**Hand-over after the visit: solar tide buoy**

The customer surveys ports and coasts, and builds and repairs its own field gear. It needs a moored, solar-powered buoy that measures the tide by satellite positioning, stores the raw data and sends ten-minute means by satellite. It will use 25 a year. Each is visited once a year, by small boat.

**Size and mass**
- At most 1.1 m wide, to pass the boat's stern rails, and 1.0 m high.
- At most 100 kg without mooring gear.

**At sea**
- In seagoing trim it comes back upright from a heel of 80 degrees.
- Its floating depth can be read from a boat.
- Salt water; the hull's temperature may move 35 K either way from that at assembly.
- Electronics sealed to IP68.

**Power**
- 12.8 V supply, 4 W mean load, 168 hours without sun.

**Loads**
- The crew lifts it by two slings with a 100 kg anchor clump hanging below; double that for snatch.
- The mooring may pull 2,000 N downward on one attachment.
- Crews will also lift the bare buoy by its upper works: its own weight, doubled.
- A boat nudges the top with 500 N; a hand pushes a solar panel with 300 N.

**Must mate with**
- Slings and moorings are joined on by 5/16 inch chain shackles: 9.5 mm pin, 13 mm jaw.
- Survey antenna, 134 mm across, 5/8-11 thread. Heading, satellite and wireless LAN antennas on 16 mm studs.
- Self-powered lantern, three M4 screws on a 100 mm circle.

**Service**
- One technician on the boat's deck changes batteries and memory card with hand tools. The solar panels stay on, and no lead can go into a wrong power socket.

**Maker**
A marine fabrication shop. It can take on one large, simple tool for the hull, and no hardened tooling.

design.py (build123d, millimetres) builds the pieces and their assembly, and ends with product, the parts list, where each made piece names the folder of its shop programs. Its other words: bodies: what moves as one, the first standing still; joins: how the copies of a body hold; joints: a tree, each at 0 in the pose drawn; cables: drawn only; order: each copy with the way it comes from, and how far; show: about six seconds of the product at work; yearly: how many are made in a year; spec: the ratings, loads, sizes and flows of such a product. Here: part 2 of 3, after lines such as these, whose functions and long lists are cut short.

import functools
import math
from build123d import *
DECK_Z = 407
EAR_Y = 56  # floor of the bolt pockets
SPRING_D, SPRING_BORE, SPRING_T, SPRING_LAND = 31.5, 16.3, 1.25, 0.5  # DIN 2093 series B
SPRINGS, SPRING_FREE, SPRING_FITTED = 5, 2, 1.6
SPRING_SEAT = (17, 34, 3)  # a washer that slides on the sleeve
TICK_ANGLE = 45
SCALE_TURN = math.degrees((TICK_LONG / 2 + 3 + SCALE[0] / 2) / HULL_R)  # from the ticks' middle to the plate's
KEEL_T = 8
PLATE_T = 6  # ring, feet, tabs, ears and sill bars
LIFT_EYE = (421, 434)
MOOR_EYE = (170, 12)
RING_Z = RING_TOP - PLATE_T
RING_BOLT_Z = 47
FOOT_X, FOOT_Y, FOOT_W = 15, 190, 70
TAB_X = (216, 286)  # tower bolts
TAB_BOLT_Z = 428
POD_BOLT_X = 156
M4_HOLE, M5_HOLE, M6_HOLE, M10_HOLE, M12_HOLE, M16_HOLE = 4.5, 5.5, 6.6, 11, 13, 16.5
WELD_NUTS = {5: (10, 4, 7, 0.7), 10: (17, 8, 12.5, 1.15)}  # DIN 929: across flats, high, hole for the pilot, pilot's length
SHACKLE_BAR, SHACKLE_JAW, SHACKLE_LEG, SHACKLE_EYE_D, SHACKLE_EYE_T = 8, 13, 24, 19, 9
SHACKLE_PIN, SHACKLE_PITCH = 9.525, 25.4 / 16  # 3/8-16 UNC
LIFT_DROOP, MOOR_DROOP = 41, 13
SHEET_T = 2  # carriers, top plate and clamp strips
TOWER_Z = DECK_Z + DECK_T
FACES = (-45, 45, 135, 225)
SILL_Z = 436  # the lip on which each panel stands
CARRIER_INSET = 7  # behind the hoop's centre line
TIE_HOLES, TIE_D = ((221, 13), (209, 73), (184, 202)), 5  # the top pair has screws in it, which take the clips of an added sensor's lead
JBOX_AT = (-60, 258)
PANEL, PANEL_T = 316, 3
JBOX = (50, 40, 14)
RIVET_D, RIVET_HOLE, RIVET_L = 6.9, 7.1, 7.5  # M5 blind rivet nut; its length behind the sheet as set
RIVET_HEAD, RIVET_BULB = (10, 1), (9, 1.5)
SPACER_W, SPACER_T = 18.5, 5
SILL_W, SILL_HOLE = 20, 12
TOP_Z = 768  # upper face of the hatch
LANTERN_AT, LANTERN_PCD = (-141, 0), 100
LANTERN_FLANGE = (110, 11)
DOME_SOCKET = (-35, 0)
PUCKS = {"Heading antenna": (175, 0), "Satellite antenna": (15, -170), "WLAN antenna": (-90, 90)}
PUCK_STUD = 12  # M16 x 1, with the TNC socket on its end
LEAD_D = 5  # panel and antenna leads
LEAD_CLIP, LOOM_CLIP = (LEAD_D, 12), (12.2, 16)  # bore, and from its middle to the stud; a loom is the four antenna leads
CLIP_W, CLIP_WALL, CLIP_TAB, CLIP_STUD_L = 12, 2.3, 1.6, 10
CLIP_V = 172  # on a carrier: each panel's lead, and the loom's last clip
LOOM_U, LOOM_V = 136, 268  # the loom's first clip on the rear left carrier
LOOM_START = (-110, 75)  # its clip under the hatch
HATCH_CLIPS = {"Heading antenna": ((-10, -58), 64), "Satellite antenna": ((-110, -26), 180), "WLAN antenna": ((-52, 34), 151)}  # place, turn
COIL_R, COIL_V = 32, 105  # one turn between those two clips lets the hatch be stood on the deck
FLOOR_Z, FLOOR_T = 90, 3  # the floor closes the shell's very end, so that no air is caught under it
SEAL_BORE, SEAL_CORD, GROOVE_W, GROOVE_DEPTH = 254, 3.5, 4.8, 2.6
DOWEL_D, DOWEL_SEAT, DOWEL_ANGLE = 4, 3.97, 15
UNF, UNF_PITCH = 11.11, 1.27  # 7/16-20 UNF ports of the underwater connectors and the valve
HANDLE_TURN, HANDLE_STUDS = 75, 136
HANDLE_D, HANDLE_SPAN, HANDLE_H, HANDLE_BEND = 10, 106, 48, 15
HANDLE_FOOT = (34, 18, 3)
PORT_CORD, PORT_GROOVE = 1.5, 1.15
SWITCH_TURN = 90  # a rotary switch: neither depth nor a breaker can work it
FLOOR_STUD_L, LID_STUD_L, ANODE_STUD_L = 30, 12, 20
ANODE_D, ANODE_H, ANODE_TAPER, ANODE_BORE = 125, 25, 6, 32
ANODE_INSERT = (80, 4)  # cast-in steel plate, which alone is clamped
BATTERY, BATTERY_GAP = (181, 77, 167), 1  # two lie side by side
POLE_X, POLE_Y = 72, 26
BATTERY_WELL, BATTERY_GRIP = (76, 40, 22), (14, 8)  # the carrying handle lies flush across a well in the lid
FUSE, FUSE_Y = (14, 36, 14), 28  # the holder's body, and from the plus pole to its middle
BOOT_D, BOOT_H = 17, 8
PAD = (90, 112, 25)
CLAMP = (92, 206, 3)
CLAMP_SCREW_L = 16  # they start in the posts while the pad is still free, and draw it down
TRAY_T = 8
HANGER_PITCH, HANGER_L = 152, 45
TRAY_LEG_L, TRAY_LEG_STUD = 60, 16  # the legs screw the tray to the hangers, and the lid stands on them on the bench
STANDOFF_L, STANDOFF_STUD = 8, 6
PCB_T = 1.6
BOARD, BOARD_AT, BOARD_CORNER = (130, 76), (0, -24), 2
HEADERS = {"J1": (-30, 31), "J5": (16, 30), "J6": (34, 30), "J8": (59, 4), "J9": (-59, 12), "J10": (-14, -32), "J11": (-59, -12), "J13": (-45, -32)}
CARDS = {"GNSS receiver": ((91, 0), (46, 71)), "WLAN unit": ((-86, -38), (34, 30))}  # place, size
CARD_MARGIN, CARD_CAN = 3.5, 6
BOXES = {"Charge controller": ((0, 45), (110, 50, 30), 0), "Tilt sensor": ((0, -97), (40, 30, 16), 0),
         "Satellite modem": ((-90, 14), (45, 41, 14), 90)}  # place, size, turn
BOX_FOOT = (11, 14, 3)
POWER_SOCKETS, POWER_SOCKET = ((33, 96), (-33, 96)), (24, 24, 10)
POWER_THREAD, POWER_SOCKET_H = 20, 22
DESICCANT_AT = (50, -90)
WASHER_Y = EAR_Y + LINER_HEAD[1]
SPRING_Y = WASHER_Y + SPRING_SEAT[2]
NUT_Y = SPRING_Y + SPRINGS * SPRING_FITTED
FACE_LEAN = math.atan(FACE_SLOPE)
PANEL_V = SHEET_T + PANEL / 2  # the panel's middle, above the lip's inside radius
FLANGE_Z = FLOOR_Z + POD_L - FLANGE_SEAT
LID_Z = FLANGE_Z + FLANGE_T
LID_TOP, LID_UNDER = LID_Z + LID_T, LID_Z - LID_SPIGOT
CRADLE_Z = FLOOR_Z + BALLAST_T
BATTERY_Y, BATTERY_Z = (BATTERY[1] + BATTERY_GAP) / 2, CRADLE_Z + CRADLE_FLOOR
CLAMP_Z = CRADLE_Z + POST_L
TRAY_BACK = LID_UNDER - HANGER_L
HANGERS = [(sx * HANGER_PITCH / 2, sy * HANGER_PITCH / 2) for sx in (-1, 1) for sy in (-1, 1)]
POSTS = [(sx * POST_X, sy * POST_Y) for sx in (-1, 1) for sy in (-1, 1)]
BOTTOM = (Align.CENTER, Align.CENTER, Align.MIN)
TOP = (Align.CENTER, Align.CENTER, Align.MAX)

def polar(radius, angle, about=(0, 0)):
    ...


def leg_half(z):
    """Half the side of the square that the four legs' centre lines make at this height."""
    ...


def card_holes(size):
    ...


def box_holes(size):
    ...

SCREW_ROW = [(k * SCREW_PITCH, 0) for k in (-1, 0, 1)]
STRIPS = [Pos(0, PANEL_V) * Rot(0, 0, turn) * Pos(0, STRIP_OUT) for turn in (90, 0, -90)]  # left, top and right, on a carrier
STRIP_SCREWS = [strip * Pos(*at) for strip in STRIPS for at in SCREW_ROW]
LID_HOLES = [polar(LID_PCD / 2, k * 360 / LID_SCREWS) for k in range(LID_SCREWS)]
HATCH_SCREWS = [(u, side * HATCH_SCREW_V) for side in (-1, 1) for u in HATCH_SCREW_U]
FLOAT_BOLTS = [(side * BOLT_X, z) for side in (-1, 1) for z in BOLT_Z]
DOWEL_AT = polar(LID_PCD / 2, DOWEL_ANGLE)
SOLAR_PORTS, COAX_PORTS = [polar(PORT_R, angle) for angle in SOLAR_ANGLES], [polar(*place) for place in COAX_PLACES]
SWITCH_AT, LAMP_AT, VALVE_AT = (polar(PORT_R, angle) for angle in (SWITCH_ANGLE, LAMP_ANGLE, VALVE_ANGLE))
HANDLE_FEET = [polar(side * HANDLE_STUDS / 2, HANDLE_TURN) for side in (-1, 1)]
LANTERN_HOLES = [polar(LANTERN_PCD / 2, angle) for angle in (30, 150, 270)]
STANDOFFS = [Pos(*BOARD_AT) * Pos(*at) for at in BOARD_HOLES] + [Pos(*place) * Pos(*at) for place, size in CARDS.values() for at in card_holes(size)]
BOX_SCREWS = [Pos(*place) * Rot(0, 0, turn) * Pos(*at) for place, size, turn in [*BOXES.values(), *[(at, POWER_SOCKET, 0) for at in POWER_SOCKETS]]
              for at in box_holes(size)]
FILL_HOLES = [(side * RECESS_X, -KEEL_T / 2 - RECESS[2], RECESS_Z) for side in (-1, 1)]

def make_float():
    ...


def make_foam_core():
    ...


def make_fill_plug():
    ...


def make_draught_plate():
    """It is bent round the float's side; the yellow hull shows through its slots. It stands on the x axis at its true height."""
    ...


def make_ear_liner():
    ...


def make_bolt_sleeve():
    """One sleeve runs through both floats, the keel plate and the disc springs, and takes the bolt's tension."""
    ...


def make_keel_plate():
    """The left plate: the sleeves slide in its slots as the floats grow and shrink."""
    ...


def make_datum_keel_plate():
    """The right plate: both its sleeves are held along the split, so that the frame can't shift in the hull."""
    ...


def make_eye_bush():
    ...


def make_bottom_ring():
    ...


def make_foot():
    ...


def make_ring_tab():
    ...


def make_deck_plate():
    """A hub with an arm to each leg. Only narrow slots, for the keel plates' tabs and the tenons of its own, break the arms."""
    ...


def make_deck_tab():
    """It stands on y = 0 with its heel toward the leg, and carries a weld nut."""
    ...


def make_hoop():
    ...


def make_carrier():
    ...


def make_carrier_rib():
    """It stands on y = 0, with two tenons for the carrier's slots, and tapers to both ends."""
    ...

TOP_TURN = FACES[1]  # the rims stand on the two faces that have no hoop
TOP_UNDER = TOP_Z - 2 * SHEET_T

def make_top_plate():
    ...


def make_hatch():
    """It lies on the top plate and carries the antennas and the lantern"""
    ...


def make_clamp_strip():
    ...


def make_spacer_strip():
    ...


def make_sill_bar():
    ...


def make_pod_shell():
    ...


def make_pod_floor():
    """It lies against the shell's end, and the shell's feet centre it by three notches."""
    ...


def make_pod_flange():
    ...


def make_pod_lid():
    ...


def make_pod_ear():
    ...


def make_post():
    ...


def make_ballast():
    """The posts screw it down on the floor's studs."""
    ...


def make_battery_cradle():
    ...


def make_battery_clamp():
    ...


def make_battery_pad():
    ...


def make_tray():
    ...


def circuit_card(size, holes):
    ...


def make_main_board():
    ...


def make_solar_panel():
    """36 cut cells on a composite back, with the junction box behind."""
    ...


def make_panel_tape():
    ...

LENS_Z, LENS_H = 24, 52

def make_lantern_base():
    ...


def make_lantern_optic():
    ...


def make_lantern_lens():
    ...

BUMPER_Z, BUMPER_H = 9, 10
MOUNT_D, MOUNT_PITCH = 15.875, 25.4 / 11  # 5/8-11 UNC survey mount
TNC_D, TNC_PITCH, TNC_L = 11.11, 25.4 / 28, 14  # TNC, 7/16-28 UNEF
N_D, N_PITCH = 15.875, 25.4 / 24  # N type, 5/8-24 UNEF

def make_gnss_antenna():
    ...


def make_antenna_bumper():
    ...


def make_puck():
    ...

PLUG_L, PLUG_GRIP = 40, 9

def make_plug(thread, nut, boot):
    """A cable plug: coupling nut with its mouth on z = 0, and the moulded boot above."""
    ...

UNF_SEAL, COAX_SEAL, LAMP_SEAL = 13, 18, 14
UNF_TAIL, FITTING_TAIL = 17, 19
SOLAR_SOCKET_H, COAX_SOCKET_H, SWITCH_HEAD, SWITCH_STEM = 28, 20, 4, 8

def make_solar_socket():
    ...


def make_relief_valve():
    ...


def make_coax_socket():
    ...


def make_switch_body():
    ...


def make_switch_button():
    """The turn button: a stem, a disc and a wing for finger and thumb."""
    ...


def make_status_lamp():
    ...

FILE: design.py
def make_lid_handle():
    """A bow of round bar with a flat foot at each end."""
    long, wide, thick = HANDLE_FOOT
    half = HANDLE_SPAN / 2
    with BuildPart() as handle:
        with BuildLine(Plane.XZ):
            FilletPolyline((-half, 0), (-half, HANDLE_H), (half, HANDLE_H), (half, 0), radius=HANDLE_BEND)
        with BuildSketch():
            with Locations((-half, 0)):
                Circle(HANDLE_D / 2)
        sweep()
        with BuildSketch():
            with PolarLocations((HANDLE_SPAN + HANDLE_STUDS) / 4, 2):
                SlotOverall(long, wide)
        extrude(amount=thick)
        with PolarLocations(HANDLE_STUDS / 2, 2):
            Hole(M6_HOLE / 2)
    return handle.part


POLE_DEPTH = 12


def make_battery():
    with BuildPart() as battery:
        with BuildSketch():
            RectangleRounded(BATTERY[0], BATTERY[1], 7)
        extrude(amount=BATTERY[2])
        chamfer(battery.edges().group_by(Axis.Z)[0] + battery.edges().group_by(Axis.Z)[-1], 1)
        with Locations([(side * POLE_X, POLE_Y, BATTERY[2]) for side in (-1, 1)]):
            Hole(3, POLE_DEPTH)
        with BuildSketch(Plane.XY.offset(BATTERY[2])):
            RectangleRounded(*BATTERY_WELL[:2], 10)
        extrude(amount=-BATTERY_WELL[2], mode=Mode.SUBTRACT)
        with Locations((0, 0, BATTERY[2])):
            Box(BATTERY_WELL[0], *BATTERY_GRIP, align=TOP)
    return battery.part


LUG_T, LUG_L, LUG_BARREL, LUG_AXIS = 1, 18, 5, 2.7


def make_ring_lug(hole=6.4, outside=12):
    """A flat eye, with its barrel along +y."""
    with BuildPart() as lug:
        with BuildSketch():
            Circle(outside / 2)
            Rectangle(4, LUG_L - 2, align=(Align.CENTER, Align.MIN))
            Circle(hole / 2, mode=Mode.SUBTRACT)
        extrude(amount=LUG_T)
        with Locations((0, LUG_L, LUG_AXIS)):
            Cylinder(LUG_BARREL / 2, 9, rotation=(90, 0, 0), align=BOTTOM)
    return lug.part


def make_terminal_fuse():
    """Its eye is bolted to the plus pole, and its insulated body lies on the battery's lid: no wire lies between pole and fuse."""
    with BuildPart() as fuse:
        add(make_ring_lug())
        with BuildSketch():
            with Locations((0, FUSE_Y)):
                RectangleRounded(*FUSE[:2], 2)
        extrude(amount=FUSE[2])
    return fuse.part


def make_pole_boot():
    """It grips the pole bolt's head and reaches down to the battery's lid, with a notch for the eye's neck."""
    skirt = LUG_T + WASHERS[6][2]
    flats, high = BOLT_HEADS[6]
    with BuildPart() as boot:
        Cylinder(BOOT_D / 2, BOOT_H, align=BOTTOM)
        fillet(boot.edges().group_by(Axis.Z)[-1], 1.5)
        with BuildSketch():
            RegularPolygon(flats / 2 - 0.15, 6, major_radius=False)
        extrude(amount=skirt + high + 0.5, mode=Mode.SUBTRACT)
        with BuildSketch():
            Circle(WASHERS[6][1] / 2 + 0.3)
            Rectangle(LUG_BARREL, BOOT_D, align=(Align.CENTER, Align.MIN))
        extrude(amount=skirt + 0.1, mode=Mode.SUBTRACT)
    return boot.part


def clip_axis(size):
    """How far a clip holds the middle of its lead off the sheet."""
    return size[0] / 2 + CLIP_WALL


def make_clip(size):
    """It lies on z = 0; the lead runs along y over the origin, and the stud stands on the x axis."""
    bore, offset = size
    with BuildPart() as clip:
        with BuildSketch(Plane.XZ):
            Rectangle(offset + CLIP_W / 2, CLIP_TAB, align=(Align.MIN, Align.MIN))
            with Locations((0, clip_axis(size))):
                Circle(clip_axis(size))
                Circle(bore / 2, mode=Mode.SUBTRACT)
        extrude(amount=CLIP_W / 2, both=True)
        fillet(clip.edges().filter_by(Axis.Z).group_by(Axis.X)[-1], CLIP_W / 3)
        with Locations((offset, 0)):
            Hole(M4_HOLE / 2)
    return clip.part


def make_card(size):
    """A radio card: board and screening can."""
    with BuildPart() as card:
        add(circuit_card(size, card_holes(size)))
        with Locations((0, 0, PCB_T)):
            Box(size[0] - 16, size[1] - 6, CARD_CAN, align=BOTTOM)
    return card.part


def make_box(size):
    """A cased unit with a screw foot at each end."""
    with BuildPart() as box:
        Box(*size, align=BOTTOM)
        fillet(box.edges().filter_by(Axis.Z), 3)
        with BuildSketch():
            RectangleRounded(size[0] + 2 * BOX_FOOT[0], BOX_FOOT[1], 3)
        extrude(amount=BOX_FOOT[2])
        with Locations(box_holes(size)):
            Hole(M4_HOLE / 2)
    return box.part


def make_battery_socket():
    with BuildPart() as socket:
        add(make_box(POWER_SOCKET))
        Cylinder(POWER_THREAD / 2, POWER_SOCKET_H, align=BOTTOM)
    return socket.part


def make_desiccant():
    with BuildPart() as can:
        Cylinder(15, 24, align=BOTTOM)
        chamfer(can.edges().group_by(Axis.Z)[-1], 1)
        Cylinder(2, TRAY_T, align=TOP)
    return can.part


def make_anode():
    with BuildPart() as anode:
        Cone(ANODE_D / 2, ANODE_D / 2 - ANODE_TAPER, ANODE_H, align=BOTTOM)
        fillet(anode.edges().group_by(Axis.Z)[-1], 5)
        Cylinder(ANODE_INSERT[0] / 2, ANODE_INSERT[1], align=BOTTOM, mode=Mode.SUBTRACT)
        Hole(ANODE_BORE / 2)
    return anode.part


def make_anode_insert():
    with BuildPart() as insert:
        Cylinder(ANODE_INSERT[0] / 2, ANODE_INSERT[1], align=BOTTOM)
        Hole(M10_HOLE / 2)
    return insert.part


SHACKLE_HALF = SHACKLE_JAW / 2 + SHACKLE_EYE_T


def make_shackle_bow():
    """The pin lies along z and the bow points along x; the lower eye is threaded."""
    half = (SHACKLE_JAW + SHACKLE_EYE_T) / 2
    with BuildPart() as bow:
        with BuildLine(Plane.XZ):
            Line((0, half), (SHACKLE_LEG, half))
            ThreePointArc((SHACKLE_LEG, half), (SHACKLE_LEG + half, 0), (SHACKLE_LEG, -half))
            Line((SHACKLE_LEG, -half), (0, -half))
        with BuildSketch(Plane.YZ):
            with Locations((0, half)):
                Circle(SHACKLE_BAR / 2)
        sweep()
        with Locations((0, 0, half), (0, 0, -half)):
            Cylinder(SHACKLE_EYE_D / 2, SHACKLE_EYE_T)
        Hole(SHACKLE_PIN / 2)
        Cylinder(SHACKLE_PIN / 2 + 0.25, SHACKLE_HALF, align=BOTTOM, mode=Mode.SUBTRACT)
    return bow.part


def make_shackle_pin():
    with BuildPart() as pin:
        Cylinder(SHACKLE_PIN / 2, 2 * SHACKLE_HALF - 1, align=TOP)
        chamfer(pin.edges().group_by(Axis.Z)[0], 0.8)
        Cylinder(7.5, 3, align=BOTTOM)
        with BuildSketch(Plane.XZ):
            with Locations((0, 9)):
                Circle(6)
                Rectangle(12, 7, align=(Align.CENTER, Align.MAX))
                Circle(2, mode=Mode.SUBTRACT)
        extrude(amount=2, both=True)
    return pin.part


# ======== Standard parts

BOLT_HEADS = {6: (10, 4), 10: (16, 6.4), 12: (18, 7.5), MOUNT_D: (23.8, 10)}  # across flats, high
LOCK_NUTS = {4: (7, 3.2, 5), 5: (8, 4.7, 6.2), 6: (10, 5.2, 7), 10: (16, 8.4, 11.4), 12: (18, 10.8, 14.4)}  # across flats, hexagon, overall
THIN_NUTS = {UNF: (17.5, 6.35), 12: (18, 6), 16: (24, 8)}
WASHERS = {6: (6.4, 12, 0.5), 10: (10.5, 20, 2), 12: (13, 24, 2.5), "wide": (13, 28, 2.5), "seat": SPRING_SEAT}
BUTTON_HEADS = {4: (7.6, 2.2, 2.5), 5: (9.5, 2.75, 3), 6: (10.5, 3.3, 4)}  # across, high, key
CAP_HEADS = {3: (5.5, 3, 2.5), 4: (7, 4, 3), 6: (10, 6, 5), 10: (16, 10, 8)}


def hexagon_head(flats, height):
    edge = flats / 16
    with BuildPart() as head:
        with BuildSketch(Plane.XZ):
            Polygon((0, 0), (flats, 0), (flats, height - 6 * edge), (flats / 2 - 0.05, height), (0, height), align=None)
        revolve(axis=Axis.Z)
        with BuildSketch():
            RegularPolygon(flats / 2, 6, major_radius=False)
        extrude(amount=height, mode=Mode.INTERSECT)
    return head.part


def shank(size, length):
    with BuildPart() as pin:
        Cylinder(size / 2, length, align=TOP)
        chamfer(pin.edges().group_by(Axis.Z)[0], min(0.6, 0.12 * size))
    return pin.part


def make_hex_bolt(size, length):
    with BuildPart() as bolt:
        add(hexagon_head(*BOLT_HEADS[size]))
        add(shank(size, length))
    return bolt.part


def make_socket_screw(size, length, button=False):
    across, high, key = (BUTTON_HEADS if button else CAP_HEADS)[size]
    with BuildPart() as screw:
        Cylinder(across / 2, high, align=BOTTOM)
        fillet(screw.edges().group_by(Axis.Z)[-1], 0.85 * high if button else 0.1 * size)
        add(shank(size, length))
        with BuildSketch(Plane.XY.offset(high)):
            RegularPolygon(key / 2, 6, major_radius=False)
        extrude(amount=-0.55 * high, mode=Mode.SUBTRACT)
    return screw.part


def make_lock_nut(size):
    flats, hexagon, overall = LOCK_NUTS[size]
    with BuildPart() as nut:
        add(hexagon_head(flats, hexagon))
        with Locations((0, 0, hexagon)):
            Cone(0.47 * flats, 0.4 * flats, overall - hexagon, align=BOTTOM)
        Hole(size / 2)
    return nut.part


def make_thin_nut(size):
    with BuildPart() as nut:
        add(hexagon_head(*THIN_NUTS[size]))
        Hole(size / 2)
    return nut.part


def make_weld_nut(size):
    """It stands on z = 0, with its pilot in the hole below."""
    flats, height, hole, pilot = WELD_NUTS[size]
    with BuildPart() as nut:
        add(hexagon_head(flats, height))
        Cylinder(hole / 2 - 0.05, pilot, align=TOP)
        Hole(size / 2)
    return nut.part


def make_rivet_nut():
    """As set: the head stands on z = 0 and the bulb lies behind the sheet."""
    with BuildPart() as nut:
        Cylinder(RIVET_HEAD[0] / 2, RIVET_HEAD[1], align=BOTTOM)
        Cylinder(RIVET_D / 2, SHEET_T + RIVET_L, align=TOP)
        with Locations((0, 0, -SHEET_T)):
            Cylinder(RIVET_BULB[0] / 2, RIVET_BULB[1], align=TOP)
        with Locations((0, 0, RIVET_HEAD[1])):
            CounterBoreHole(2.5, M5_HOLE / 2, RIVET_HEAD[1] + SHEET_T + RIVET_BULB[1])
    return nut.part


def make_washer(size):
    bore, outside, thickness = WASHERS[size]
    with BuildPart() as washer:
        Cylinder(outside / 2, thickness, align=BOTTOM)
        Hole(bore / 2)
    return washer.part


def make_disc_spring():
    """As fitted: its outer edge stands on z = 0."""
    outside, inside = SPRING_D / 2, SPRING_BORE / 2
    with BuildPart() as spring:
        with BuildSketch(Plane.XZ):
            Polygon((outside - SPRING_LAND, 0), (outside, 0), (outside, SPRING_T), (inside + SPRING_LAND, SPRING_FITTED),
                    (inside, SPRING_FITTED), (inside, SPRING_FITTED - SPRING_T), align=None)
        revolve(axis=Axis.Z)
    return spring.part


def make_hex_spacer(size, flats, length, stud=None):
    """Male-female, with the stud pointing down from z = 0; without a stud it is tapped right through."""
    with BuildPart() as spacer:
        with BuildSketch():
            RegularPolygon(flats / 2, 6, major_radius=False)
        extrude(amount=length)
        if stud:
            add(shank(size, stud))
        with Locations((0, 0, length)):
            Hole(size / 2, 2 * size if stud else length)
    return spacer.part


def make_dowel():
    with BuildPart() as dowel:
        Cylinder(DOWEL_D / 2, 12, align=BOTTOM)
        chamfer(dowel.edges().filter_by(GeomType.CIRCLE), 0.4)
    return dowel.part


def make_o_ring(bore, cord):
    with BuildPart() as ring:
        Torus((bore + cord) / 2, cord / 2)
    return ring.part


# ======== Places

FLIP = Rot(180, 0, 0)
HALF_TURNS = [Rot(0, 0, 0), Rot(0, 0, 180)]
CARRIER_OUT = leg_half(SILL_Z) - CARRIER_INSET / math.cos(FACE_LEAN)
CARRIERS = [Rot(0, 0, turn) * Pos(0, -CARRIER_OUT, SILL_Z) * Rot(90 - math.degrees(FACE_LEAN), 0, 0) for turn in FACES]
SILL = Pos(0, 0, PANEL_T + SILL_HOLE) * Rot(-90, 0, 0)  # on a carrier's lip
TOWER_BOLTS = [(side * x, TAB_BOLT_Z) for side in (-1, 1) for x in TAB_X]
POD_BOLTS = [(side * POD_BOLT_X, TAB_BOLT_Z) for side in (-1, 1)]
RING_BOLTS = [(side * MOOR_EYE[0], RING_BOLT_Z) for side in (-1, 1)]
BATTERIES = [turn * Pos(0, BATTERY_Y, BATTERY_Z) for turn in HALF_TURNS]
PLUS_POLE, MINUS_POLE = Pos(POLE_X, POLE_Y, BATTERY[2]) * Rot(0, 0, 180), Pos(-POLE_X, POLE_Y, BATTERY[2]) * Rot(0, 0, -90)  # on a battery
POLES = [place * pole for place in BATTERIES for pole in (PLUS_POLE, MINUS_POLE)]
TRAY = Pos(0, 0, TRAY_BACK) * FLIP
TRAY_FACE = TRAY * Pos(0, 0, TRAY_T)
HALF_KEEL = KEEL_T / 2
W10, W12 = WASHERS[10][2], WASHERS[12][2]


def front(at, y):
    """At (x, z) and y in front of the split, with +z toward the viewer."""
    return Pos(at[0], -y, at[1]) * Rot(90, 0, 0)


def back(at, y):
    return Pos(at[0], y, at[1]) * Rot(-90, 0, 0)


def point(place):
    return [round(value, 2) for value in place.position]


def way(place):
    return [round(value, 5) for value in Plane(place).z_dir]


# Each bolted joint through the split: the place, and the faces under the front and the back washer.
M12_JOINTS = [(at, WASHER_Y, NUT_Y) for at in FLOAT_BOLTS] + [(RING_BOLTS[0], HALF_KEEL, HALF_KEEL + PLATE_T), (RING_BOLTS[1], HALF_KEEL + PLATE_T, HALF_KEEL)]
TAB_BACK = HALF_KEEL + PLATE_T  # deck tabs and pod ears lie behind the keel plates
DECK_TABS = [HALF_TURNS[1] * front((x, TOWER_Z), HALF_KEEL) for x in TAB_X] + [front((x, TOWER_Z), -TAB_BACK) for x in TAB_X]
ANODE = Pos(0, 0, FLOOR_Z - FLOOR_T) * FLIP
TOP_FRAME = Rot(0, 0, TOP_TURN)
TNC_SOCKETS = [(*DOME_SOCKET, TOP_Z - TNC_L), *[(*at, TOP_Z - PUCK_STUD - TNC_L) for at in PUCKS.values()]]
SHACKLES = [back((-LIFT_EYE[0], LIFT_EYE[1]), 0) * Rot(0, 0, LIFT_DROOP), back(LIFT_EYE, 0) * Rot(0, 0, 180 - LIFT_DROOP),
            front((-MOOR_EYE[0], MOOR_EYE[1]), 0) * Rot(0, 0, -MOOR_DROOP), front(MOOR_EYE, 0) * Rot(0, 0, -MOOR_DROOP)]
PORTS = [*SOLAR_PORTS, VALVE_AT]
FITTINGS = [*COAX_PORTS, SWITCH_AT]
SPRING_STACK = [Pos(0, 0, (k + k % 2) * SPRING_FITTED) * Rot(180 * (k % 2), 0, 0) for k in range(SPRINGS)]  # every second one is turned over
CORNER_SCREWS = [face * Pos(side * TIE_HOLES[-1][0], TIE_HOLES[-1][1]) for face in CARRIERS for side in (-1, 1)]
BEHIND = Pos(0, 0, -SHEET_T) * FLIP  # the back of a sheet
HATCH_FACE = TOP_FRAME * Pos(0, 0, TOP_Z)
LEAD_CLIPS = [face * Pos(JBOX_AT[0], CLIP_V) * BEHIND for face in CARRIERS] + [HATCH_FACE * Pos(*at) * Rot(0, 0, turn) * BEHIND for at, turn in HATCH_CLIPS.values()]
LOOM_CLIPS = [HATCH_FACE * Pos(*LOOM_START) * BEHIND, *[CARRIERS[3] * Pos(LOOM_U, v) * BEHIND for v in (LOOM_V, CLIP_V)]]
CLIP_STUDS = [clip * Pos(LEAD_CLIP[1], 0) for clip in LEAD_CLIPS] + [clip * Pos(LOOM_CLIP[1], 0) for clip in LOOM_CLIPS]
LANYARD_STUDS = (7, 8)  # the lanyard shares the studs of the two clips between which the loom is coiled
LANYARD_EYES = [CLIP_STUDS[k] * Pos(0, 0, CLIP_TAB) * Rot(0, 0, 180) for k in LANYARD_STUDS]

if __name__ == "__main__":
    shell, core, plug, sleeve = make_float(), make_foam_core(), make_fill_plug(), make_bolt_sleeve()
    foot, ring_tab, spring, spring_seat = make_foot(), make_ring_tab(), make_disc_spring(), make_washer("seat")
    liner, bush, deck_tab, draught_plate = make_ear_liner(), make_eye_bush(), make_deck_tab(), make_draught_plate()
    hoop, carrier, rib, panel = make_hoop(), make_carrier(), make_carrier_rib(), make_solar_panel()
    clamp_strip, spacer_strip, sill_bar = make_clamp_strip(), make_spacer_strip(), make_sill_bar()
    ear, post, battery = make_pod_ear(), make_post(), make_battery()
    lug, fuse, boot = make_ring_lug(), make_terminal_fuse(), make_pole_boot()
    battery_socket, battery_plug = make_battery_socket(), make_plug(POWER_THREAD, 26, 18)
    bow, pin, puck = make_shackle_bow(), make_shackle_pin(), make_puck()
    floor_stud, lid_stud, clip_stud = shank(6, FLOOR_STUD_L), shank(6, LID_STUD_L), shank(4, CLIP_STUD_L)
    lead_clip, loom_clip, lanyard_eye = make_clip(LEAD_CLIP), make_clip(LOOM_CLIP), make_ring_lug(4.3, 10)
    solar_socket, coax_socket = make_solar_socket(), make_coax_socket()
    solar_plug, coax_plug, tnc_plug = make_plug(16, 22, 15), make_plug(N_D, 20, 12), make_plug(TNC_D, 15, 10)
    float_bolt, ring_bolt, deck_bolt, pole_bolt = make_hex_bolt(12, 150), make_hex_bolt(12, 35), make_socket_screw(10, 25), make_hex_bolt(6, 10)
    wide_washer, m12_washer, m10_washer, wave_washer = make_washer("wide"), make_washer(12), make_washer(10), make_washer(6)
    pod_bolt, tape, port_nut = make_hex_bolt(10, 35), make_panel_tape(), make_thin_nut(UNF)
    m12_nut, m10_nut, m6_nut, m5_nut, m4_nut = (make_lock_nut(size) for size in (12, 10, 6, 5, 4))
    m16_thin, m12_thin, rivet_nut = make_thin_nut(16), make_thin_nut(12), make_rivet_nut()
    panel_screw, sill_screw = make_socket_screw(5, 16, button=True), make_socket_screw(5, 25, button=True)
    deck_nut, hatch_nut, hatch_screw = make_weld_nut(10), make_weld_nut(5), make_socket_screw(5, 10, button=True)
    lantern_screw, corner_screw, clamp_screw = (make_socket_screw(*size, button=True) for size in ((4, 20), (4, 10), (6, CLAMP_SCREW_L)))
    lid_screw, box_screw, card_screw = make_socket_screw(6, 16), make_socket_screw(4, 12), make_socket_screw(3, 6)
    hanger, tray_leg, standoff = make_hex_spacer(6, 10, HANGER_L), make_hex_spacer(6, 10, TRAY_LEG_L, TRAY_LEG_STUD), make_hex_spacer(3, 5.5, STANDOFF_L, STANDOFF_STUD)
    port_seal, fitting_seal = make_o_ring(UNF_SEAL, PORT_CORD), make_o_ring(COAX_SEAL, PORT_CORD)
    on_top, under_top, on_lid, under_lid = Pos(0, 0, TOP_Z), Pos(0, 0, TOP_Z - SHEET_T), Pos(0, 0, LID_TOP), Pos(0, 0, LID_UNDER)
    lantern, in_groove = Pos(*LANTERN_AT, TOP_Z), Pos(0, 0, LID_TOP + PORT_GROOVE / 2)
    boxes = {name: TRAY_FACE * Pos(*at) * Rot(0, 0, turn) * make_box(size) for name, (at, size, turn) in BOXES.items()}
    cards = {name: TRAY_FACE * Pos(*at, STANDOFF_L) * make_card(size) for name, (at, size) in CARDS.items()}

    assembly = Compound(children=[
        Pos(0, 0, RING_Z) * make_bottom_ring(),  # Bottom ring-1
        *[front((side * FOOT_X, 0), -side * FOOT_Y - PLATE_T / 2) * foot for side in (-1, 1)],  # Foot
        *[turn * front((MOOR_EYE[0], 0), HALF_KEEL) * ring_tab for turn in HALF_TURNS],  # Ring tab
        front((0, 0), -HALF_KEEL) * make_datum_keel_plate(),  # Datum keel plate-1
        HALF_TURNS[1] * front((0, 0), -HALF_KEEL) * make_keel_plate(),  # Keel plate-1
        *[turn * shell for turn in HALF_TURNS],  # Float
        *[turn * core for turn in HALF_TURNS],  # Foam core
        *[turn * back((x, z), y) * plug for turn in HALF_TURNS for x, y, z in FILL_HOLES],  # Fill plug
        *[turn * Rot(0, 0, 180 + TICK_ANGLE + SCALE_TURN) * draught_plate for turn in HALF_TURNS],  # Draught plate
        *[turn * front(at, EAR_Y) * liner for turn in HALF_TURNS for at in FLOAT_BOLTS],  # Ear liner
        *[front(at, -NUT_Y) * sleeve for at in FLOAT_BOLTS],  # Bolt sleeve
        *[back(at, WASHER_Y) * spring_seat for at in FLOAT_BOLTS],  # Seat washer
        *[back(at, SPRING_Y) * place * spring for place in SPRING_STACK for at in FLOAT_BOLTS],  # Disc spring
        *[front(at, head + W12) * float_bolt for at, head, nut in M12_JOINTS[:4]],  # Float bolt
        *[front(at, head + W12) * ring_bolt for at, head, nut in M12_JOINTS[4:]],  # Ring bolt
        *[place * wide_washer for at, head, nut in M12_JOINTS[:4] for place in (front(at, head), back(at, nut))],  # Float washer
        *[place * m12_washer for at, head, nut in M12_JOINTS[4:] for place in (front(at, head), back(at, nut))],  # Washer M12
        *[back(at, nut + W12) * m12_nut for at, head, nut in M12_JOINTS],  # Lock nut M12
        *[front(at, HALF_KEEL + W10) * deck_bolt for at in TOWER_BOLTS],  # Deck bolt
        *[front(at, HALF_KEEL + W10) * pod_bolt for at in POD_BOLTS],  # Pod bolt
        *[front(at, HALF_KEEL) * m10_washer for at in TOWER_BOLTS],  # Washer M10
        *[place * m10_washer for at in POD_BOLTS for place in (front(at, HALF_KEEL), back(at, TAB_BACK))],  # Washer M10
        *[back(at, TAB_BACK + W10) * m10_nut for at in POD_BOLTS],  # Lock nut M10
        *[face((side * MOOR_EYE[0], MOOR_EYE[1]), HALF_KEEL) * bush for face in (front, back) for side in (-1, 1)],  # Eye bush
        *[place * bow for place in SHACKLES],  # Shackle bow
        *[place * Pos(0, 0, SHACKLE_HALF) * pin for place in SHACKLES],  # Shackle pin

        Pos(0, 0, DECK_Z) * make_deck_plate(),  # Deck plate-1
        *[place * deck_tab for place in DECK_TABS],  # Deck tab
        *[back(at, TAB_BACK) * deck_nut for at in TOWER_BOLTS],  # Deck nut
        *[Pos(0, 0, TOWER_Z) * Rot(0, 0, turn) * hoop for turn in FACES[::2]],  # Hoop
        *[face * carrier for face in CARRIERS],  # Carrier
        *[face * Pos(-SHEET_T / 2, PANEL_V) * BEHIND * Rot(0, 0, 90) * Rot(90, 0, 0) * rib for face in CARRIERS],  # Carrier rib
        TOP_FRAME * Pos(0, 0, TOP_UNDER) * make_top_plate(),  # Top plate-1
        *[TOP_FRAME * Pos(*at, TOP_UNDER) * FLIP * hatch_nut for at in HATCH_SCREWS],  # Hatch nut
        TOP_FRAME * under_top * make_hatch(),  # Hatch-1
        *[TOP_FRAME * Pos(*at, TOP_Z) * hatch_screw for at in HATCH_SCREWS],  # Hatch screw
        *[face * Pos(0, PANEL_V) * panel for face in CARRIERS],  # Solar panel
        *[face * at * spacer_strip for face in CARRIERS for at in STRIPS],  # Spacer strip
        *[face * at * Pos(0, 0, PANEL_T) * tape for face in CARRIERS for at in STRIPS],  # Panel tape
        *[face * at * Pos(0, 0, SPACER_T) * clamp_strip for face in CARRIERS for at in STRIPS],  # Clamp strip
        *[face * SILL * sill_bar for face in CARRIERS],  # Sill bar
        *[face * at * Pos(0, 0, SPACER_T + SHEET_T) * panel_screw for face in CARRIERS for at in STRIP_SCREWS],  # Panel screw
        *[face * at * rivet_nut for face in CARRIERS for at in STRIP_SCREWS],  # Rivet nut
        *[face * SILL * Pos(*at, PLATE_T) * sill_screw for face in CARRIERS for at in SCREW_ROW],  # Sill screw
        *[face * SILL * Pos(*at, -SHEET_T) * FLIP * m5_nut for face in CARRIERS for at in SCREW_ROW],  # Sill nut
        *[place * corner_screw for place in CORNER_SCREWS],  # Corner screw
        *[place * BEHIND * m4_nut for place in CORNER_SCREWS],  # Corner nut

        *[place * FLIP * clip_stud for place in CLIP_STUDS],  # Clip stud
        *[place * lead_clip for place in LEAD_CLIPS],  # Lead clip
        *[place * loom_clip for place in LOOM_CLIPS],  # Loom clip
        *[place * lanyard_eye for place in LANYARD_EYES],  # Lanyard eye
        *[place * Pos(0, 0, CLIP_TAB + LUG_T * (k in LANYARD_STUDS)) * m4_nut for k, place in enumerate(CLIP_STUDS)],  # Clip nut
        lantern * make_lantern_base(),  # Lantern base-1
        lantern * Pos(0, 0, LENS_Z + 15) * make_lantern_optic(),  # Lantern LED optic-1
        lantern * Pos(0, 0, LENS_Z) * make_lantern_lens(),  # Lantern lens-1
        *[lantern * Pos(*at, LANTERN_FLANGE[1]) * lantern_screw for at in LANTERN_HOLES],  # Lantern screw
        *[lantern * Pos(*at, -SHEET_T) * FLIP * m4_nut for at in LANTERN_HOLES],  # Lantern nut
        on_top * make_gnss_antenna(),  # GNSS antenna-1
        on_top * Pos(0, 0, BUMPER_Z) * make_antenna_bumper(),  # Antenna bumper-1
        under_top * FLIP * make_hex_bolt(MOUNT_D, 19),  # Antenna bolt-1
        *[Pos(*at) * Pos(0, 0, PLUG_GRIP) * FLIP * tnc_plug for at in TNC_SOCKETS],  # TNC plug
        on_top * Pos(*PUCKS["Heading antenna"]) * puck,  # Heading antenna-1
        on_top * Pos(*PUCKS["Satellite antenna"]) * puck,  # Satellite antenna-1
        on_top * Pos(*PUCKS["WLAN antenna"]) * puck,  # WLAN antenna-1
        *[under_top * Pos(*at) * FLIP * m16_thin for at in PUCKS.values()],  # Antenna nut

        Pos(0, 0, FLOOR_Z) * make_pod_shell(),  # Pod shell-1
        Pos(0, 0, FLOOR_Z - FLOOR_T) * make_pod_floor(),  # Pod floor-1
        Pos(0, 0, FLANGE_Z) * make_pod_flange(),  # Pod flange-1
        *[back((0, TAB_BOLT_Z), HALF_KEEL) * turn * ear for turn in HALF_TURNS],  # Pod ear
        *[Pos(*at, FLOOR_Z) * FLIP * floor_stud for at in POSTS],  # Weld stud
        ANODE * FLIP * shank(10, ANODE_STUD_L),  # Anode stud-1
        ANODE * make_anode(),  # Anode-1
        ANODE * make_anode_insert(),  # Anode insert-1
        ANODE * Pos(0, 0, ANODE_INSERT[1]) * m10_washer,  # Washer M10
        ANODE * Pos(0, 0, ANODE_INSERT[1] + W10) * m10_nut,  # Anode nut-1
        Pos(0, 0, FLOOR_Z) * make_ballast(),  # Ballast-1
        *[Pos(*at, CRADLE_Z) * post for at in POSTS],  # Post
        Pos(0, 0, CRADLE_Z) * make_battery_cradle(),  # Battery cradle-1
        *[place * battery for place in BATTERIES],  # Battery
        *[place * PLUS_POLE * fuse for place in BATTERIES],  # Terminal fuse
        *[place * MINUS_POLE * lug for place in BATTERIES],  # Ring lug
        *[place * Pos(0, 0, LUG_T) * wave_washer for place in POLES],  # Pole washer
        *[place * Pos(0, 0, LUG_T + WASHERS[6][2]) * pole_bolt for place in POLES],  # Pole bolt
        *[place * boot for place in POLES],  # Pole boot
        Pos(0, 0, CLAMP_Z - PAD[2]) * make_battery_pad(),  # Battery pad-1
        Pos(0, 0, CLAMP_Z) * make_battery_clamp(),  # Battery clamp-1
        *[Pos(*at, CLAMP_Z + CLAMP[2]) * clamp_screw for at in POSTS],  # Clamp screw
        *[Pos(*at, TRAY_BACK) * hanger for at in HANGERS],  # Hanger
        TRAY * make_tray(),  # Tray-1
        *[TRAY_FACE * Pos(*at) * tray_leg for at in HANGERS],  # Tray leg
        *[TRAY_FACE * at * standoff for at in STANDOFFS],  # Standoff
        TRAY_FACE * Pos(*BOARD_AT, STANDOFF_L) * make_main_board(),  # Main board-1
        cards["GNSS receiver"],  # GNSS receiver-1
        cards["WLAN unit"],  # WLAN unit-1
        *[TRAY_FACE * Pos(0, 0, STANDOFF_L + PCB_T) * at * card_screw for at in STANDOFFS],  # Card screw
        boxes["Charge controller"],  # Charge controller-1
        boxes["Tilt sensor"],  # Tilt sensor-1
        boxes["Satellite modem"],  # Satellite modem-1
        *[TRAY_FACE * Pos(*at) * battery_socket for at in POWER_SOCKETS],  # Battery socket
        *[TRAY_FACE * Pos(*at, POWER_SOCKET_H - PLUG_GRIP) * battery_plug for at in POWER_SOCKETS],  # Battery plug
        *[TRAY_FACE * at * Pos(0, 0, BOX_FOOT[2]) * box_screw for at in BOX_SCREWS],  # Box screw
        TRAY_FACE * Pos(*DESICCANT_AT) * make_desiccant(),  # Desiccant-1
        Pos(*DOWEL_AT, LID_Z - 8) * make_dowel(),  # Dowel-1
        Pos(0, 0, LID_Z - GROOVE_DEPTH / 2) * make_o_ring(SEAL_BORE, SEAL_CORD),  # Lid O-ring-1
        Pos(0, 0, LID_Z) * make_pod_lid(),  # Pod lid-1
        *[on_lid * Pos(*at) * lid_screw for at in LID_HOLES],  # Lid screw
        *[under_lid * Pos(*at) * lid_stud for at in HANGERS],  # Lid stud
        *[on_lid * Pos(*at) * FLIP * lid_stud for at in HANDLE_FEET],  # Lid stud
        on_lid * Rot(0, 0, HANDLE_TURN) * make_lid_handle(),  # Lid handle-1
        *[on_lid * Pos(*at, HANDLE_FOOT[2]) * m6_nut for at in HANDLE_FEET],  # Handle nut
        *[on_lid * Pos(*at) * solar_socket for at in SOLAR_PORTS],  # Solar socket
        on_lid * Pos(*VALVE_AT) * make_relief_valve(),  # Relief valve-1
        *[in_groove * Pos(*at) * port_seal for at in PORTS],  # Port O-ring
        *[under_lid * Pos(*at) * FLIP * port_nut for at in PORTS],  # Port nut
        *[on_lid * Pos(*at) * coax_socket for at in COAX_PORTS],  # Coax socket
        on_lid * Pos(*SWITCH_AT) * make_switch_body(),  # Switch-1
        on_lid * Pos(*SWITCH_AT, SWITCH_HEAD - SWITCH_STEM) * make_switch_button(),  # Switch button-1
        *[in_groove * Pos(*at) * fitting_seal for at in FITTINGS],  # Fitting O-ring
        *[under_lid * Pos(*at) * FLIP * m16_thin for at in FITTINGS],  # Fitting nut
        on_lid * Pos(*LAMP_AT) * make_status_lamp(),  # Status lamp-1
        in_groove * Pos(*LAMP_AT) * make_o_ring(LAMP_SEAL, PORT_CORD),  # Lamp O-ring-1
        under_lid * Pos(*LAMP_AT) * FLIP * m12_thin,  # Lamp nut-1
        *[on_lid * Pos(*at, SOLAR_SOCKET_H - PLUG_GRIP) * solar_plug for at in SOLAR_PORTS],  # Solar plug
        *[on_lid * Pos(*at, COAX_SOCKET_H - PLUG_GRIP) * coax_plug for at in COAX_PORTS],  # Coax plug
    ])


# ======== Product

def copies(name, first, last=None):
    """copies("Post", 4) names all four; copies("Post", 2, 3) the second and third."""
    first, last = (1, first) if last is None else (first, last)
    return [f"{name}-{k}" for k in range(first, last + 1)]


def made(folder, material="stainless steel 316", finish="stainless steel", **more):
    return {"folder": folder, "material": material, "finish": finish, **more}


def stainless(name, **more):
    return {"bought": name, "material": "stainless steel 316", "finish": "stainless steel", **more}


def unit(name, finish, grams, *threads, **more):
    return {"bought": name, "finish": finish, "grams": grams, **({"threads": list(threads)} if threads else {}), **more}


def thread(male, d, pitch, start, end, at=(0, 0)):
    return {"male": male, "d": d, "pitch": pitch, "from": [*at, start], "to": [*at, end]}


LANTERN = "solar LED marine lantern, 2 nautical miles, IP68, self-contained"
IRIDIUM_FILTER = "with a filter ahead of its amplifier that takes 60 dB off 1616-1626 MHz"
ANTENNA = f"multi-band GNSS survey antenna 3.3 V 50 mA, IP68, 5/8-11 mount, TNC socket, {IRIDIUM_FILTER}"
SWITCH = "rotary on/off switch 16 mm, 24 V 5 A, detented at 0 and 90 degrees, IP68"
ZINC = "zinc disc anode 125 mm with cast-in steel insert"
PUCK_THREADS = thread(True, 16, 1, 0, -PUCK_STUD), thread(True, TNC_D, TNC_PITCH, -PUCK_STUD, -PUCK_STUD - TNC_L)
YELLOW = "#f2b705 plastic"
KEELS = ["Keel plate-1", "Datum keel plate-1"]  # left and right

PIECES = {
    "Float": made("float", "HDPE", YELLOW),
    "Fill plug": made("fill_plug", "HDPE", YELLOW),
    "Draught plate": made("draught_plate", "HDPE", "black plastic"),
    "Ear liner": made("ear_liner", "HDPE", YELLOW),
    "Bolt sleeve": made("bolt_sleeve"),
    "Keel plate": made("keel_plate"),
    "Datum keel plate": made("datum_keel_plate"),
    "Eye bush": made("eye_bush", "acetal (POM)", "black plastic"),
    "Bottom ring": made("bottom_ring"),
    "Foot": made("foot"),
    "Ring tab": made("ring_tab"),
    "Deck plate": made("deck_plate"),
    "Deck tab": made("deck_tab"),
    "Hoop": made("hoop"),
    "Carrier": made("carrier"),
    "Carrier rib": made("carrier_rib"),
    "Top plate": made("top_plate"),
    "Hatch": made("hatch"),
    "Clamp strip": made("clamp_strip"),
    "Spacer strip": made("spacer_strip", "acetal (POM)", "black plastic"),
    "Sill bar": made("sill_bar"),
    "Pod shell": made("pod_shell"),
    "Pod floor": made("pod_floor"),
    "Pod flange": made("pod_flange"),
    "Pod lid": made("pod_lid"),
    "Pod ear": made("pod_ear"),
    "Ballast": made("ballast", "mild steel S235", "zinc steel"),  # it lies dry in the pod
    "Post": made("post"),
    "Battery cradle": made("battery_cradle", "HDPE", "white plastic"),
    "Battery clamp": made("battery_clamp"),
    "Battery pad": made("battery_pad", "foam", "black rubber"),
    "Tray": made("tray", "phenolic laminate", "#b9b27a plastic"),
    "Main board": made("main_board", "FR4", "green plastic"),

    "Foam core": unit("two-part polyurethane pouring resin, rises and sets rigid at 50 kg/m3", "#d9a441 plastic", 3340, material="resin"),
    "Panel tape": unit("self-adhesive EPDM sponge tape 5 x 3", "black rubber", 0.6, material="foam"),
    "Solar panel": unit("marine solar panel 18 V 15 W, 316 x 316, with junction box and lead", "#141c3c plastic", 550),
    "Lantern base": unit(LANTERN, "#e8c020 plastic", 290),
    "Lantern LED optic": unit(LANTERN, "chrome", 50),
    "Lantern lens": unit(LANTERN, "clear", 60, material="PC"),
    "GNSS antenna": unit(ANTENNA, "white plastic", 380, thread(False, MOUNT_D, MOUNT_PITCH, 0, 20), thread(True, TNC_D, TNC_PITCH, 0, -TNC_L, DOME_SOCKET)),
    "Antenna bumper": unit(ANTENNA, "black rubber", 15),
    "Antenna bolt": stainless("hexagon bolt 5/8-11 UNC x 3/4, A4", threads=[thread(True, MOUNT_D, MOUNT_PITCH, 0, -19)]),
    "Heading antenna": unit(f"GNSS puck antenna 3.3 V 50 mA, IP68, M16 stud, TNC socket, {IRIDIUM_FILTER}", "black plastic", 70, *PUCK_THREADS),
    "Satellite antenna": unit("Iridium puck antenna, IP68, M16 stud, TNC socket", "black plastic", 70, *PUCK_THREADS),
    "WLAN antenna": unit("2.4 GHz puck antenna, IP68, M16 stud, TNC socket", "black plastic", 60, *PUCK_THREADS),
    "TNC plug": unit("TNC cable plug, sealed", "nickel", 18, thread(False, TNC_D, TNC_PITCH, 0, PLUG_GRIP)),
    "Coax plug": unit("N-type cable plug, sealed", "nickel", 35, thread(False, N_D, N_PITCH, 0, PLUG_GRIP)),
    "Coax socket": unit("N-type bulkhead socket, IP68, with SMA lead", "stainless steel", 45, thread(True, 16, 1, 0, -FITTING_TAIL), thread(True, N_D, N_PITCH, 5, COAX_SOCKET_H)),
    "Solar plug": unit("keyed underwater plug, 2 pins, 10 A, with locking sleeve", "black rubber", 25, thread(False, 16, 1.5, 0, PLUG_GRIP)),
    "Solar socket": unit("keyed underwater bulkhead socket, 2 pins, 10 A, 7/16-20", "stainless steel", 45, thread(True, UNF, UNF_PITCH, 0, -UNF_TAIL), thread(True, 16, 1.5, 8, SOLAR_SOCKET_H)),
    "Relief valve": unit("pressure relief valve 0.34 bar, 7/16-20", "stainless steel", 35, thread(True, UNF, UNF_PITCH, 0, -UNF_TAIL)),
    "Switch": unit(SWITCH, "stainless steel", 25, thread(True, 16, 1, 0, -FITTING_TAIL)),
    "Switch button": unit(SWITCH, "stainless steel", 5),
    "Status lamp": unit("LED panel lamp 12 mm, green, 2.3 V 10 mA, IP68", "green plastic", 15, thread(True, 12, 1, 0, -FITTING_TAIL)),
    "Battery": unit("LiFePO4 battery 12.8 V 30 Ah, 181 x 77 x 167, with carrying handle, protection circuit and thermistor", "#30343a plastic", 3300,
                    *[thread(False, 6, 1, BATTERY[2], BATTERY[2] - POLE_DEPTH, (side * POLE_X, POLE_Y)) for side in (-1, 1)]),
    "Ring lug": unit("insulated crimp ring terminal M6, 2.5 mm2", "tin", 2, material="copper"),
    "Terminal fuse": unit("insulated battery terminal fuse holder M6, with cord grip and 15 A fuse, breaks 1000 A at 32 V", "red plastic", 18),
    "Pole boot": unit("push-on terminal boot M6", "black rubber", 2, material="rubber EPDM"),
    "Battery plug": unit("keyed touch-proof cable plug, 2 pins, 30 A, with locking ring", "black plastic", 25, thread(False, POWER_THREAD, 1.5, 0, PLUG_GRIP)),
    "Battery socket": unit("keyed touch-proof flange socket, 2 pins, 30 A", "black plastic", 15, thread(True, POWER_THREAD, 1.5, POWER_SOCKET[2], POWER_SOCKET_H)),
    "Charge controller": unit("MPPT charge controller 12 V 10 A with low-voltage cut-off", "#1f5fa8 plastic", 190),
    "GNSS receiver": unit("dual-antenna multi-frequency GNSS receiver card 3.3 V 1.8 W", "green plastic", 30),
    "WLAN unit": unit("wireless LAN card 3.3 V 0.6 W", "green plastic", 10),
    "Satellite modem": unit("Iridium short-burst modem with tracker and buffer capacitor, 5 V 0.45 A at most", "aluminium", 45),
    "Tilt sensor": unit("pitch and roll sensor 3.3 V 0.1 W", "#d2601a plastic", 40),
    "Desiccant": unit("desiccant canister 10 g with M4 stud", "white plastic", 18, thread(True, 4, 0.7, 0, -TRAY_T)),
    "Anode": unit(ZINC, "zinc", 1700, material="zinc"),
    "Anode insert": unit(ZINC, "zinc steel", 155, material="mild steel S235"),
    "Shackle bow": stainless("chain shackle 5/16 inch, 750 kg: bow", threads=[thread(False, SHACKLE_PIN, SHACKLE_PITCH, -SHACKLE_JAW / 2, -SHACKLE_HALF)]),
    "Shackle pin": stainless("chain shackle 5/16 inch, 750 kg: screw pin", threads=[thread(True, SHACKLE_PIN, SHACKLE_PITCH, SHACKLE_EYE_T - 2 * SHACKLE_HALF + 2, 1 - 2 * SHACKLE_HALF)]),
    **{name: stainless(f"weld stud M{size}x{length}, ISO 13918", threads=[thread(True, size, pitch, 0, -length)]) for name, size, pitch, length in (
        ("Weld stud", 6, 1, FLOOR_STUD_L), ("Lid stud", 6, 1, LID_STUD_L), ("Clip stud", 4, 0.7, CLIP_STUD_L), ("Anode stud", 10, 1.5, ANODE_STUD_L))},
    "Lid handle": stainless("bow handle, 10 mm bar, with two feet for M6"),
    "Lead clip": stainless("rubber-lined P-clip 5 mm, DIN 3016, for M4"),
    "Loom clip": stainless("rubber-lined P-clip 12 mm, DIN 3016, for M4"),
    "Lanyard eye": stainless("swaged eye M4 of a coated wire lanyard, 2 mm"),
    "Disc spring": stainless(f"disc spring {SPRING_D} x {SPRING_BORE} x {SPRING_T}, DIN 2093 B, A4, {SPRING_FREE} high when free"),
    "Seat washer": stainless("washer M16, BS 4320 form C, 17 x 34 x 3"),
    **{name: stainless(f"hexagon weld nut M{size}, DIN 929, A4", threads=[thread(False, size, pitch, -WELD_NUTS[size][3], WELD_NUTS[size][1])])
       for name, size, pitch in (("Deck nut", 10, 1.5), ("Hatch nut", 5, 0.8))},
    "Hanger": stainless("hexagon spacer M6 x 45, female-female", threads=[thread(False, 6, 1, 0, HANGER_L)]),
    "Tray leg": stainless("hexagon spacer M6 x 60, male-female", threads=[thread(True, 6, 1, 0, -TRAY_LEG_STUD), thread(False, 6, 1, TRAY_LEG_L, TRAY_LEG_L - 12)]),
    "Standoff": stainless("hexagon spacer M3 x 8, male-female", threads=[thread(True, 3, 0.5, 0, -STANDOFF_STUD), thread(False, 3, 0.5, STANDOFF_L, STANDOFF_L - 6)]),
    "Rivet nut": stainless("blind rivet nut M5, flat head, A4", set=True, threads=[thread(False, 5, 0.8, -SHEET_T - RIVET_BULB[1], -SHEET_T - RIVET_L)]),
    "Port nut": stainless("jam nut 7/16-20 UNF", threads=[thread(False, UNF, UNF_PITCH, 0, THIN_NUTS[UNF][1])]),
    "Float washer": stainless("washer M12, BS 4320 form C, 13 x 28 x 2.5"),
    **{name: stainless(size) for name, size in {
        "Float bolt": "ISO4017 M12x150", "Ring bolt": "ISO4017 M12x35", "Washer M12": "ISO7089 M12", "Lock nut M12": "ISO7040 M12",
        "Deck bolt": "ISO4762 M10x25", "Pod bolt": "ISO4017 M10x35", "Washer M10": "ISO7089 M10", "Lock nut M10": "ISO7040 M10",
        "Panel screw": "ISO7380 M5x16", "Sill screw": "ISO7380 M5x25", "Sill nut": "ISO7040 M5", "Hatch screw": "ISO7380 M5x10",
        "Lantern screw": "ISO7380 M4x20", "Lantern nut": "ISO10511 M4", "Antenna nut": "ISO4035 M16x1", "Anode nut": "ISO7040 M10",
        "Pole bolt": "ISO4017 M6x10", "Pole washer": "DIN137 M6", "Clamp screw": f"ISO7380 M6x{CLAMP_SCREW_L}", "Card screw": "ISO4762 M3x6", "Box screw": "ISO4762 M4x12",
        "Corner screw": "ISO7380 M4x10", "Corner nut": "ISO10511 M4", "Clip nut": "ISO10511 M4", "Handle nut": "ISO7040 M6",
        "Lid screw": "ISO4762 M6x16", "Dowel": "ISO2338 4x12", "Fitting nut": "ISO4035 M16x1", "Lamp nut": "ISO4035 M12x1"}.items()},
    **{name: {"bought": f"ORING {bore}x{cord}", "material": "rubber NBR"} for name, bore, cord in (
        ("Lid O-ring", SEAL_BORE, SEAL_CORD), ("Port O-ring", UNF_SEAL, PORT_CORD), ("Fitting O-ring", COAX_SEAL, PORT_CORD), ("Lamp O-ring", LAMP_SEAL, PORT_CORD))},
}

JOINS = [
    # TIG welds, pickled afterwards; the tenons are plug-welded flush in the ring's slots
    *[[piece, "Bottom ring-1", "weld"] for piece in copies("Foot", 2) + copies("Ring tab", 2)],
    *[[piece, "Deck plate-1", "weld"] for piece in copies("Hoop", 2) + copies("Deck tab", 4)],
    *[[f"Carrier-{face}", f"Hoop-{hoop}", "weld"] for face, hoop in ((1, 1), (2, 1), (4, 1), (2, 2), (3, 2), (4, 2))],
    *[[rib, carrier, "weld"] for rib, carrier in zip(copies("Carrier rib", 4), copies("Carrier", 4))],
    *[["Top plate-1", piece, "weld"] for piece in copies("Carrier", 4)],
    *[[piece, "Pod shell-1", "weld"] for piece in ["Pod floor-1", "Pod flange-1", *copies("Pod ear", 2)]],
    # stud and projection welds
    *[[piece, "Pod floor-1", "weld"] for piece in [*copies("Weld stud", 4), "Anode stud-1"]],
    *[[piece, "Pod lid-1", "weld"] for piece in copies("Lid stud", 6)],
    *[[stud, sheet, "weld"] for stud, sheet in zip(copies("Clip stud", len(CLIP_STUDS)), copies("Carrier", 4) + ["Hatch-1"] * 4 + ["Carrier-4"] * 2)],
    *[[nut, tab, "weld"] for nut, tab in zip(copies("Deck nut", 4), copies("Deck tab", 4))],
    *[[piece, "Top plate-1", "weld"] for piece in copies("Hatch nut", len(HATCH_SCREWS))],
    # spin welds under the heads; a liner's far end is sealed with hot air and rod, and trimmed flush
    *[[f"Ear liner-{k + 1}", f"Float-{k // 4 + 1}", "weld"] for k in range(8)],
    *[[f"Fill plug-{k + 1}", f"Float-{k // 2 + 1}", "weld"] for k in range(4)],
    # hot air and rod, all round the edge
    *[[f"Draught plate-{k}", f"Float-{k}", "weld"] for k in (1, 2)],
    ["Battery pad-1", "Battery clamp-1", "glue"],
    ["Dowel-1", "Pod flange-1", "press"],
    *[[boot, bolt, "press"] for boot, bolt in zip(copies("Pole boot", 4), copies("Pole bolt", 4))],
    *[[bush, keel, "press"] for bush, keel in zip(copies("Eye bush", 4), KEELS * 2)],
    *[[f"Panel tape-{k + 1}", f"Solar panel-{k // len(STRIPS) + 1}", "glue"] for k in range(len(FACES) * len(STRIPS))],
    *[[f"Rivet nut-{k + 1}", f"Carrier-{k // len(STRIP_SCREWS) + 1}", "stake"] for k in range(len(FACES) * len(STRIP_SCREWS))],
]

UP, DOWN, FRONT, BACK = [0, 0, 1], [0, 0, -1], [0, -1, 0], [0, 1, 0]
FRAME = "buoy"
SHACKLE_NAMES = ("left lifting shackle", "right lifting shackle", "left mooring shackle", "right mooring shackle")
LIFT_SWING, MOOR_RISE = 180 + 2 * LIFT_DROOP, 31  # each end is where the bow meets its lug
# Nothing is driven. Heave, pitch, roll and yaw are motions of the whole buoy afloat, and have no joints here
JOINTS = [
    *[{"name": name, "type": "hinge", "on": FRAME, "moves": name, "at": point(place), "axis": axis, "range": [0, LIFT_SWING], "slack": True}
      for name, place, axis in zip(SHACKLE_NAMES, SHACKLES, (FRONT, BACK))],
    *[{"name": name, "type": "hinge", "on": FRAME, "moves": name, "at": point(place), "axis": BACK,
       "range": [-MOOR_DROOP - MOOR_RISE, 180 - MOOR_DROOP + MOOR_RISE], "slack": True}
      for name, place in zip(SHACKLE_NAMES[2:], SHACKLES[2:])],
    {"name": "on/off switch", "type": "hinge", "on": FRAME, "moves": "switch button", "at": [*SWITCH_AT, LID_TOP], "axis": DOWN,
     "range": [0, SWITCH_TURN], "holds_by": ["Switch button-1", "Switch-1"]},
]


def lead(diameter, colour, stations):
    """A cable on the buoy through (point, direction) stations."""
    return {"d": diameter, "finish": f"{colour} rubber",
            "through": [[FRAME, [round(v, 1) for v in Vector(at)], [round(v, 3) for v in Vector(heading).normalized()]] for at, heading in stations]}


def spot(place, *at):
    return (place * Pos(*at)).position


def laid(radius, corners, place=Pos()):
    """The stations of a cable that runs straight from corner to corner, and rounds each with this radius."""
    points = [spot(place, *corner) for corner in corners]
    runs = [(end - start).normalized() for start, end in zip(points, points[1:])]
    stations = [(points[0], runs[0])]
    for corner, before, after in zip(points[1:], runs, runs[1:]):
        setback = radius * math.tan(math.radians(before.get_angle(after)) / 2)
        inward = (after - before).normalized() * (math.hypot(radius, setback) - radius) if setback > radius / 3 else None
        stations += [(corner - before * setback, before), *([(corner + inward, before + after)] if inward else []), (corner + after * setback, after)]
    stations.append((points[-1], runs[-1]))
    inner = [this for last, this in zip(stations, stations[1:-1]) if min((this[0] - other).length for other in (last[0], points[-1])) > radius / 5]
    return [stations[0], *inner, stations[-1]]


def coiled(place, radius, start, sweep_angle, rise):
    """The stations of a coil about the z axis of place, anticlockwise from the angle start."""
    steps = math.ceil(sweep_angle / 45)
    slope = rise / math.radians(sweep_angle) / radius
    turns = [place * Rot(0, 0, start + sweep_angle * k / steps) * Pos(radius, 0, rise * k / steps) for k in range(steps + 1)]
    return [(turn.position, spot(turn, 0, 1, slope) - turn.position) for turn in turns]


def to_plug(start, heading, port, top):
    """From the last clip on a carrier, level across to a plug on the lid and down into it."""
    corner = start + heading * (LEAD_BEND + CLIP_W - 1)
    return laid(LEAD_BEND, [start, corner, (*port, corner.Z), (*port, top)])


def panel_lead(face, clip, port):
    """Straight down from the junction box to its clip, then across to the lid."""
    start, held = spot(face, JBOX_AT[0], JBOX_AT[1] - JBOX[1] / 2, -SHEET_T - clip_axis(LEAD_CLIP)), spot(clip, 0, 0, clip_axis(LEAD_CLIP))
    heading = (held - start).normalized()
    return lead(LEAD_D, "black", [(start, heading), *to_plug(held, heading, port, SOLAR_TOP)])


def loom_line():
    """The loom's middle: from its clip under the hatch once round the coil, and down the carrier through both clips."""
    first, second, third = (spot(clip, 0, 0, clip_axis(LOOM_CLIP)) for clip in LOOM_CLIPS)
    coil = coiled(TOP_FRAME * Pos(LOOM_START[0], COIL_V, first.Z - COIL_R) * Rot(0, -90, 0), COIL_R, 0, 360, LOOM_U + LOOM_START[0])
    corner = second + (second - third) * ((first.Z - second.Z) / (second.Z - third.Z))
    return [(first, coil[0][0] - first), *coil[:-1], *laid(COIL_R + LEAD_D, [coil[-1][0], corner, third])]


def antenna_lead(socket, port, side, layer, corners):
    """It dips under its plug, rises to the hatch, and takes one quarter of the loom: side and layer are 1 or -1. Corners are seen on the hatch."""
    across = spot(TOP_FRAME, 1, 0)
    loom = [(at + (across * side + across.cross(heading).normalized() * layer) * LOOM_HALF, heading) for at, heading in loom_line()]
    boot, entry = Vector(socket).rotate(Axis.Z, -TOP_TURN) + Vector(0, 0, PLUG_GRIP - PLUG_L), loom[0][0].rotate(Axis.Z, -TOP_TURN)
    level = TOP_Z - SHEET_T - clip_axis(LEAD_CLIP)
    ahead = [*[Vector(u, v, level) for u, v in corners[:-1]], Vector(entry.X, corners[-1], entry.Z), entry]
    run, dip = Vector(ahead[0].X - boot.X, ahead[0].Y - boot.Y).normalized(), boot - Vector(0, 0, LEAD_BEND)
    rise = [Vector(boot.X, boot.Y, level) + run * 4 * LEAD_BEND] if corners[:-1] else []
    start = laid(LEAD_BEND, [boot, dip, dip + run * 2 * LEAD_BEND, *rise, *ahead], TOP_FRAME)
    last, heading = loom[-1]
    return lead(LEAD_D, "black", start[:-1] + loom[:-1] + to_plug(last + heading * (layer + 1) * (LOOM_HALF + 0.5), heading, port, COAX_TOP))


def through(name, beyond):
    """Two corners on the line of an antenna lead's clip: in the clip, and this far past it."""
    at, turn = HATCH_CLIPS[name]
    return [at, polar(beyond, turn + 90, at)]


def lanyard():
    """Coated wire, 300 from stud to stud where the loom has 340: it alone holds the open hatch."""
    (start, first), (end, last) = ([spot(eye, 0, LUG_L + out, LUG_AXIS).rotate(Axis.Z, -TOP_TURN) for out in (0, 20)] for eye in LANYARD_EYES)
    v, low = COIL_V + COIL_R + 18, end.Z - 25
    corners = [start, (first.X, v, first.Z), (first.X, v, low), (last.X, v, low), (last.X, v, last.Z), last, end]
    return {**lead(2, "grey", laid(8, corners, TOP_FRAME)), "finish": "stainless steel"}


def header(name, along=0):
    return BOARD_AT[0] + HEADERS[name][0] + along, BOARD_AT[1] + HEADERS[name][1], STANDOFF_L + PCB_T


def terminal(name, x, y):
    """On top of a unit on the tray, measured from its middle."""
    at, top = (CARDS[name][0], STANDOFF_L + PCB_T + CARD_CAN) if name in CARDS else (BOXES[name][0], BOXES[name][1][2])
    return at[0] + x, at[1] + y, top


def arch(diameter, colour, start, end):
    """Between two terminals on the tray that both look away from it."""
    radius = min(math.dist(start[:2], end[:2]) / 2, 16)
    top = max(start[2], end[2]) + radius
    return lead(diameter, colour, laid(radius, [start, (*start[:2], top), (*end[:2], top), end], TRAY_FACE))
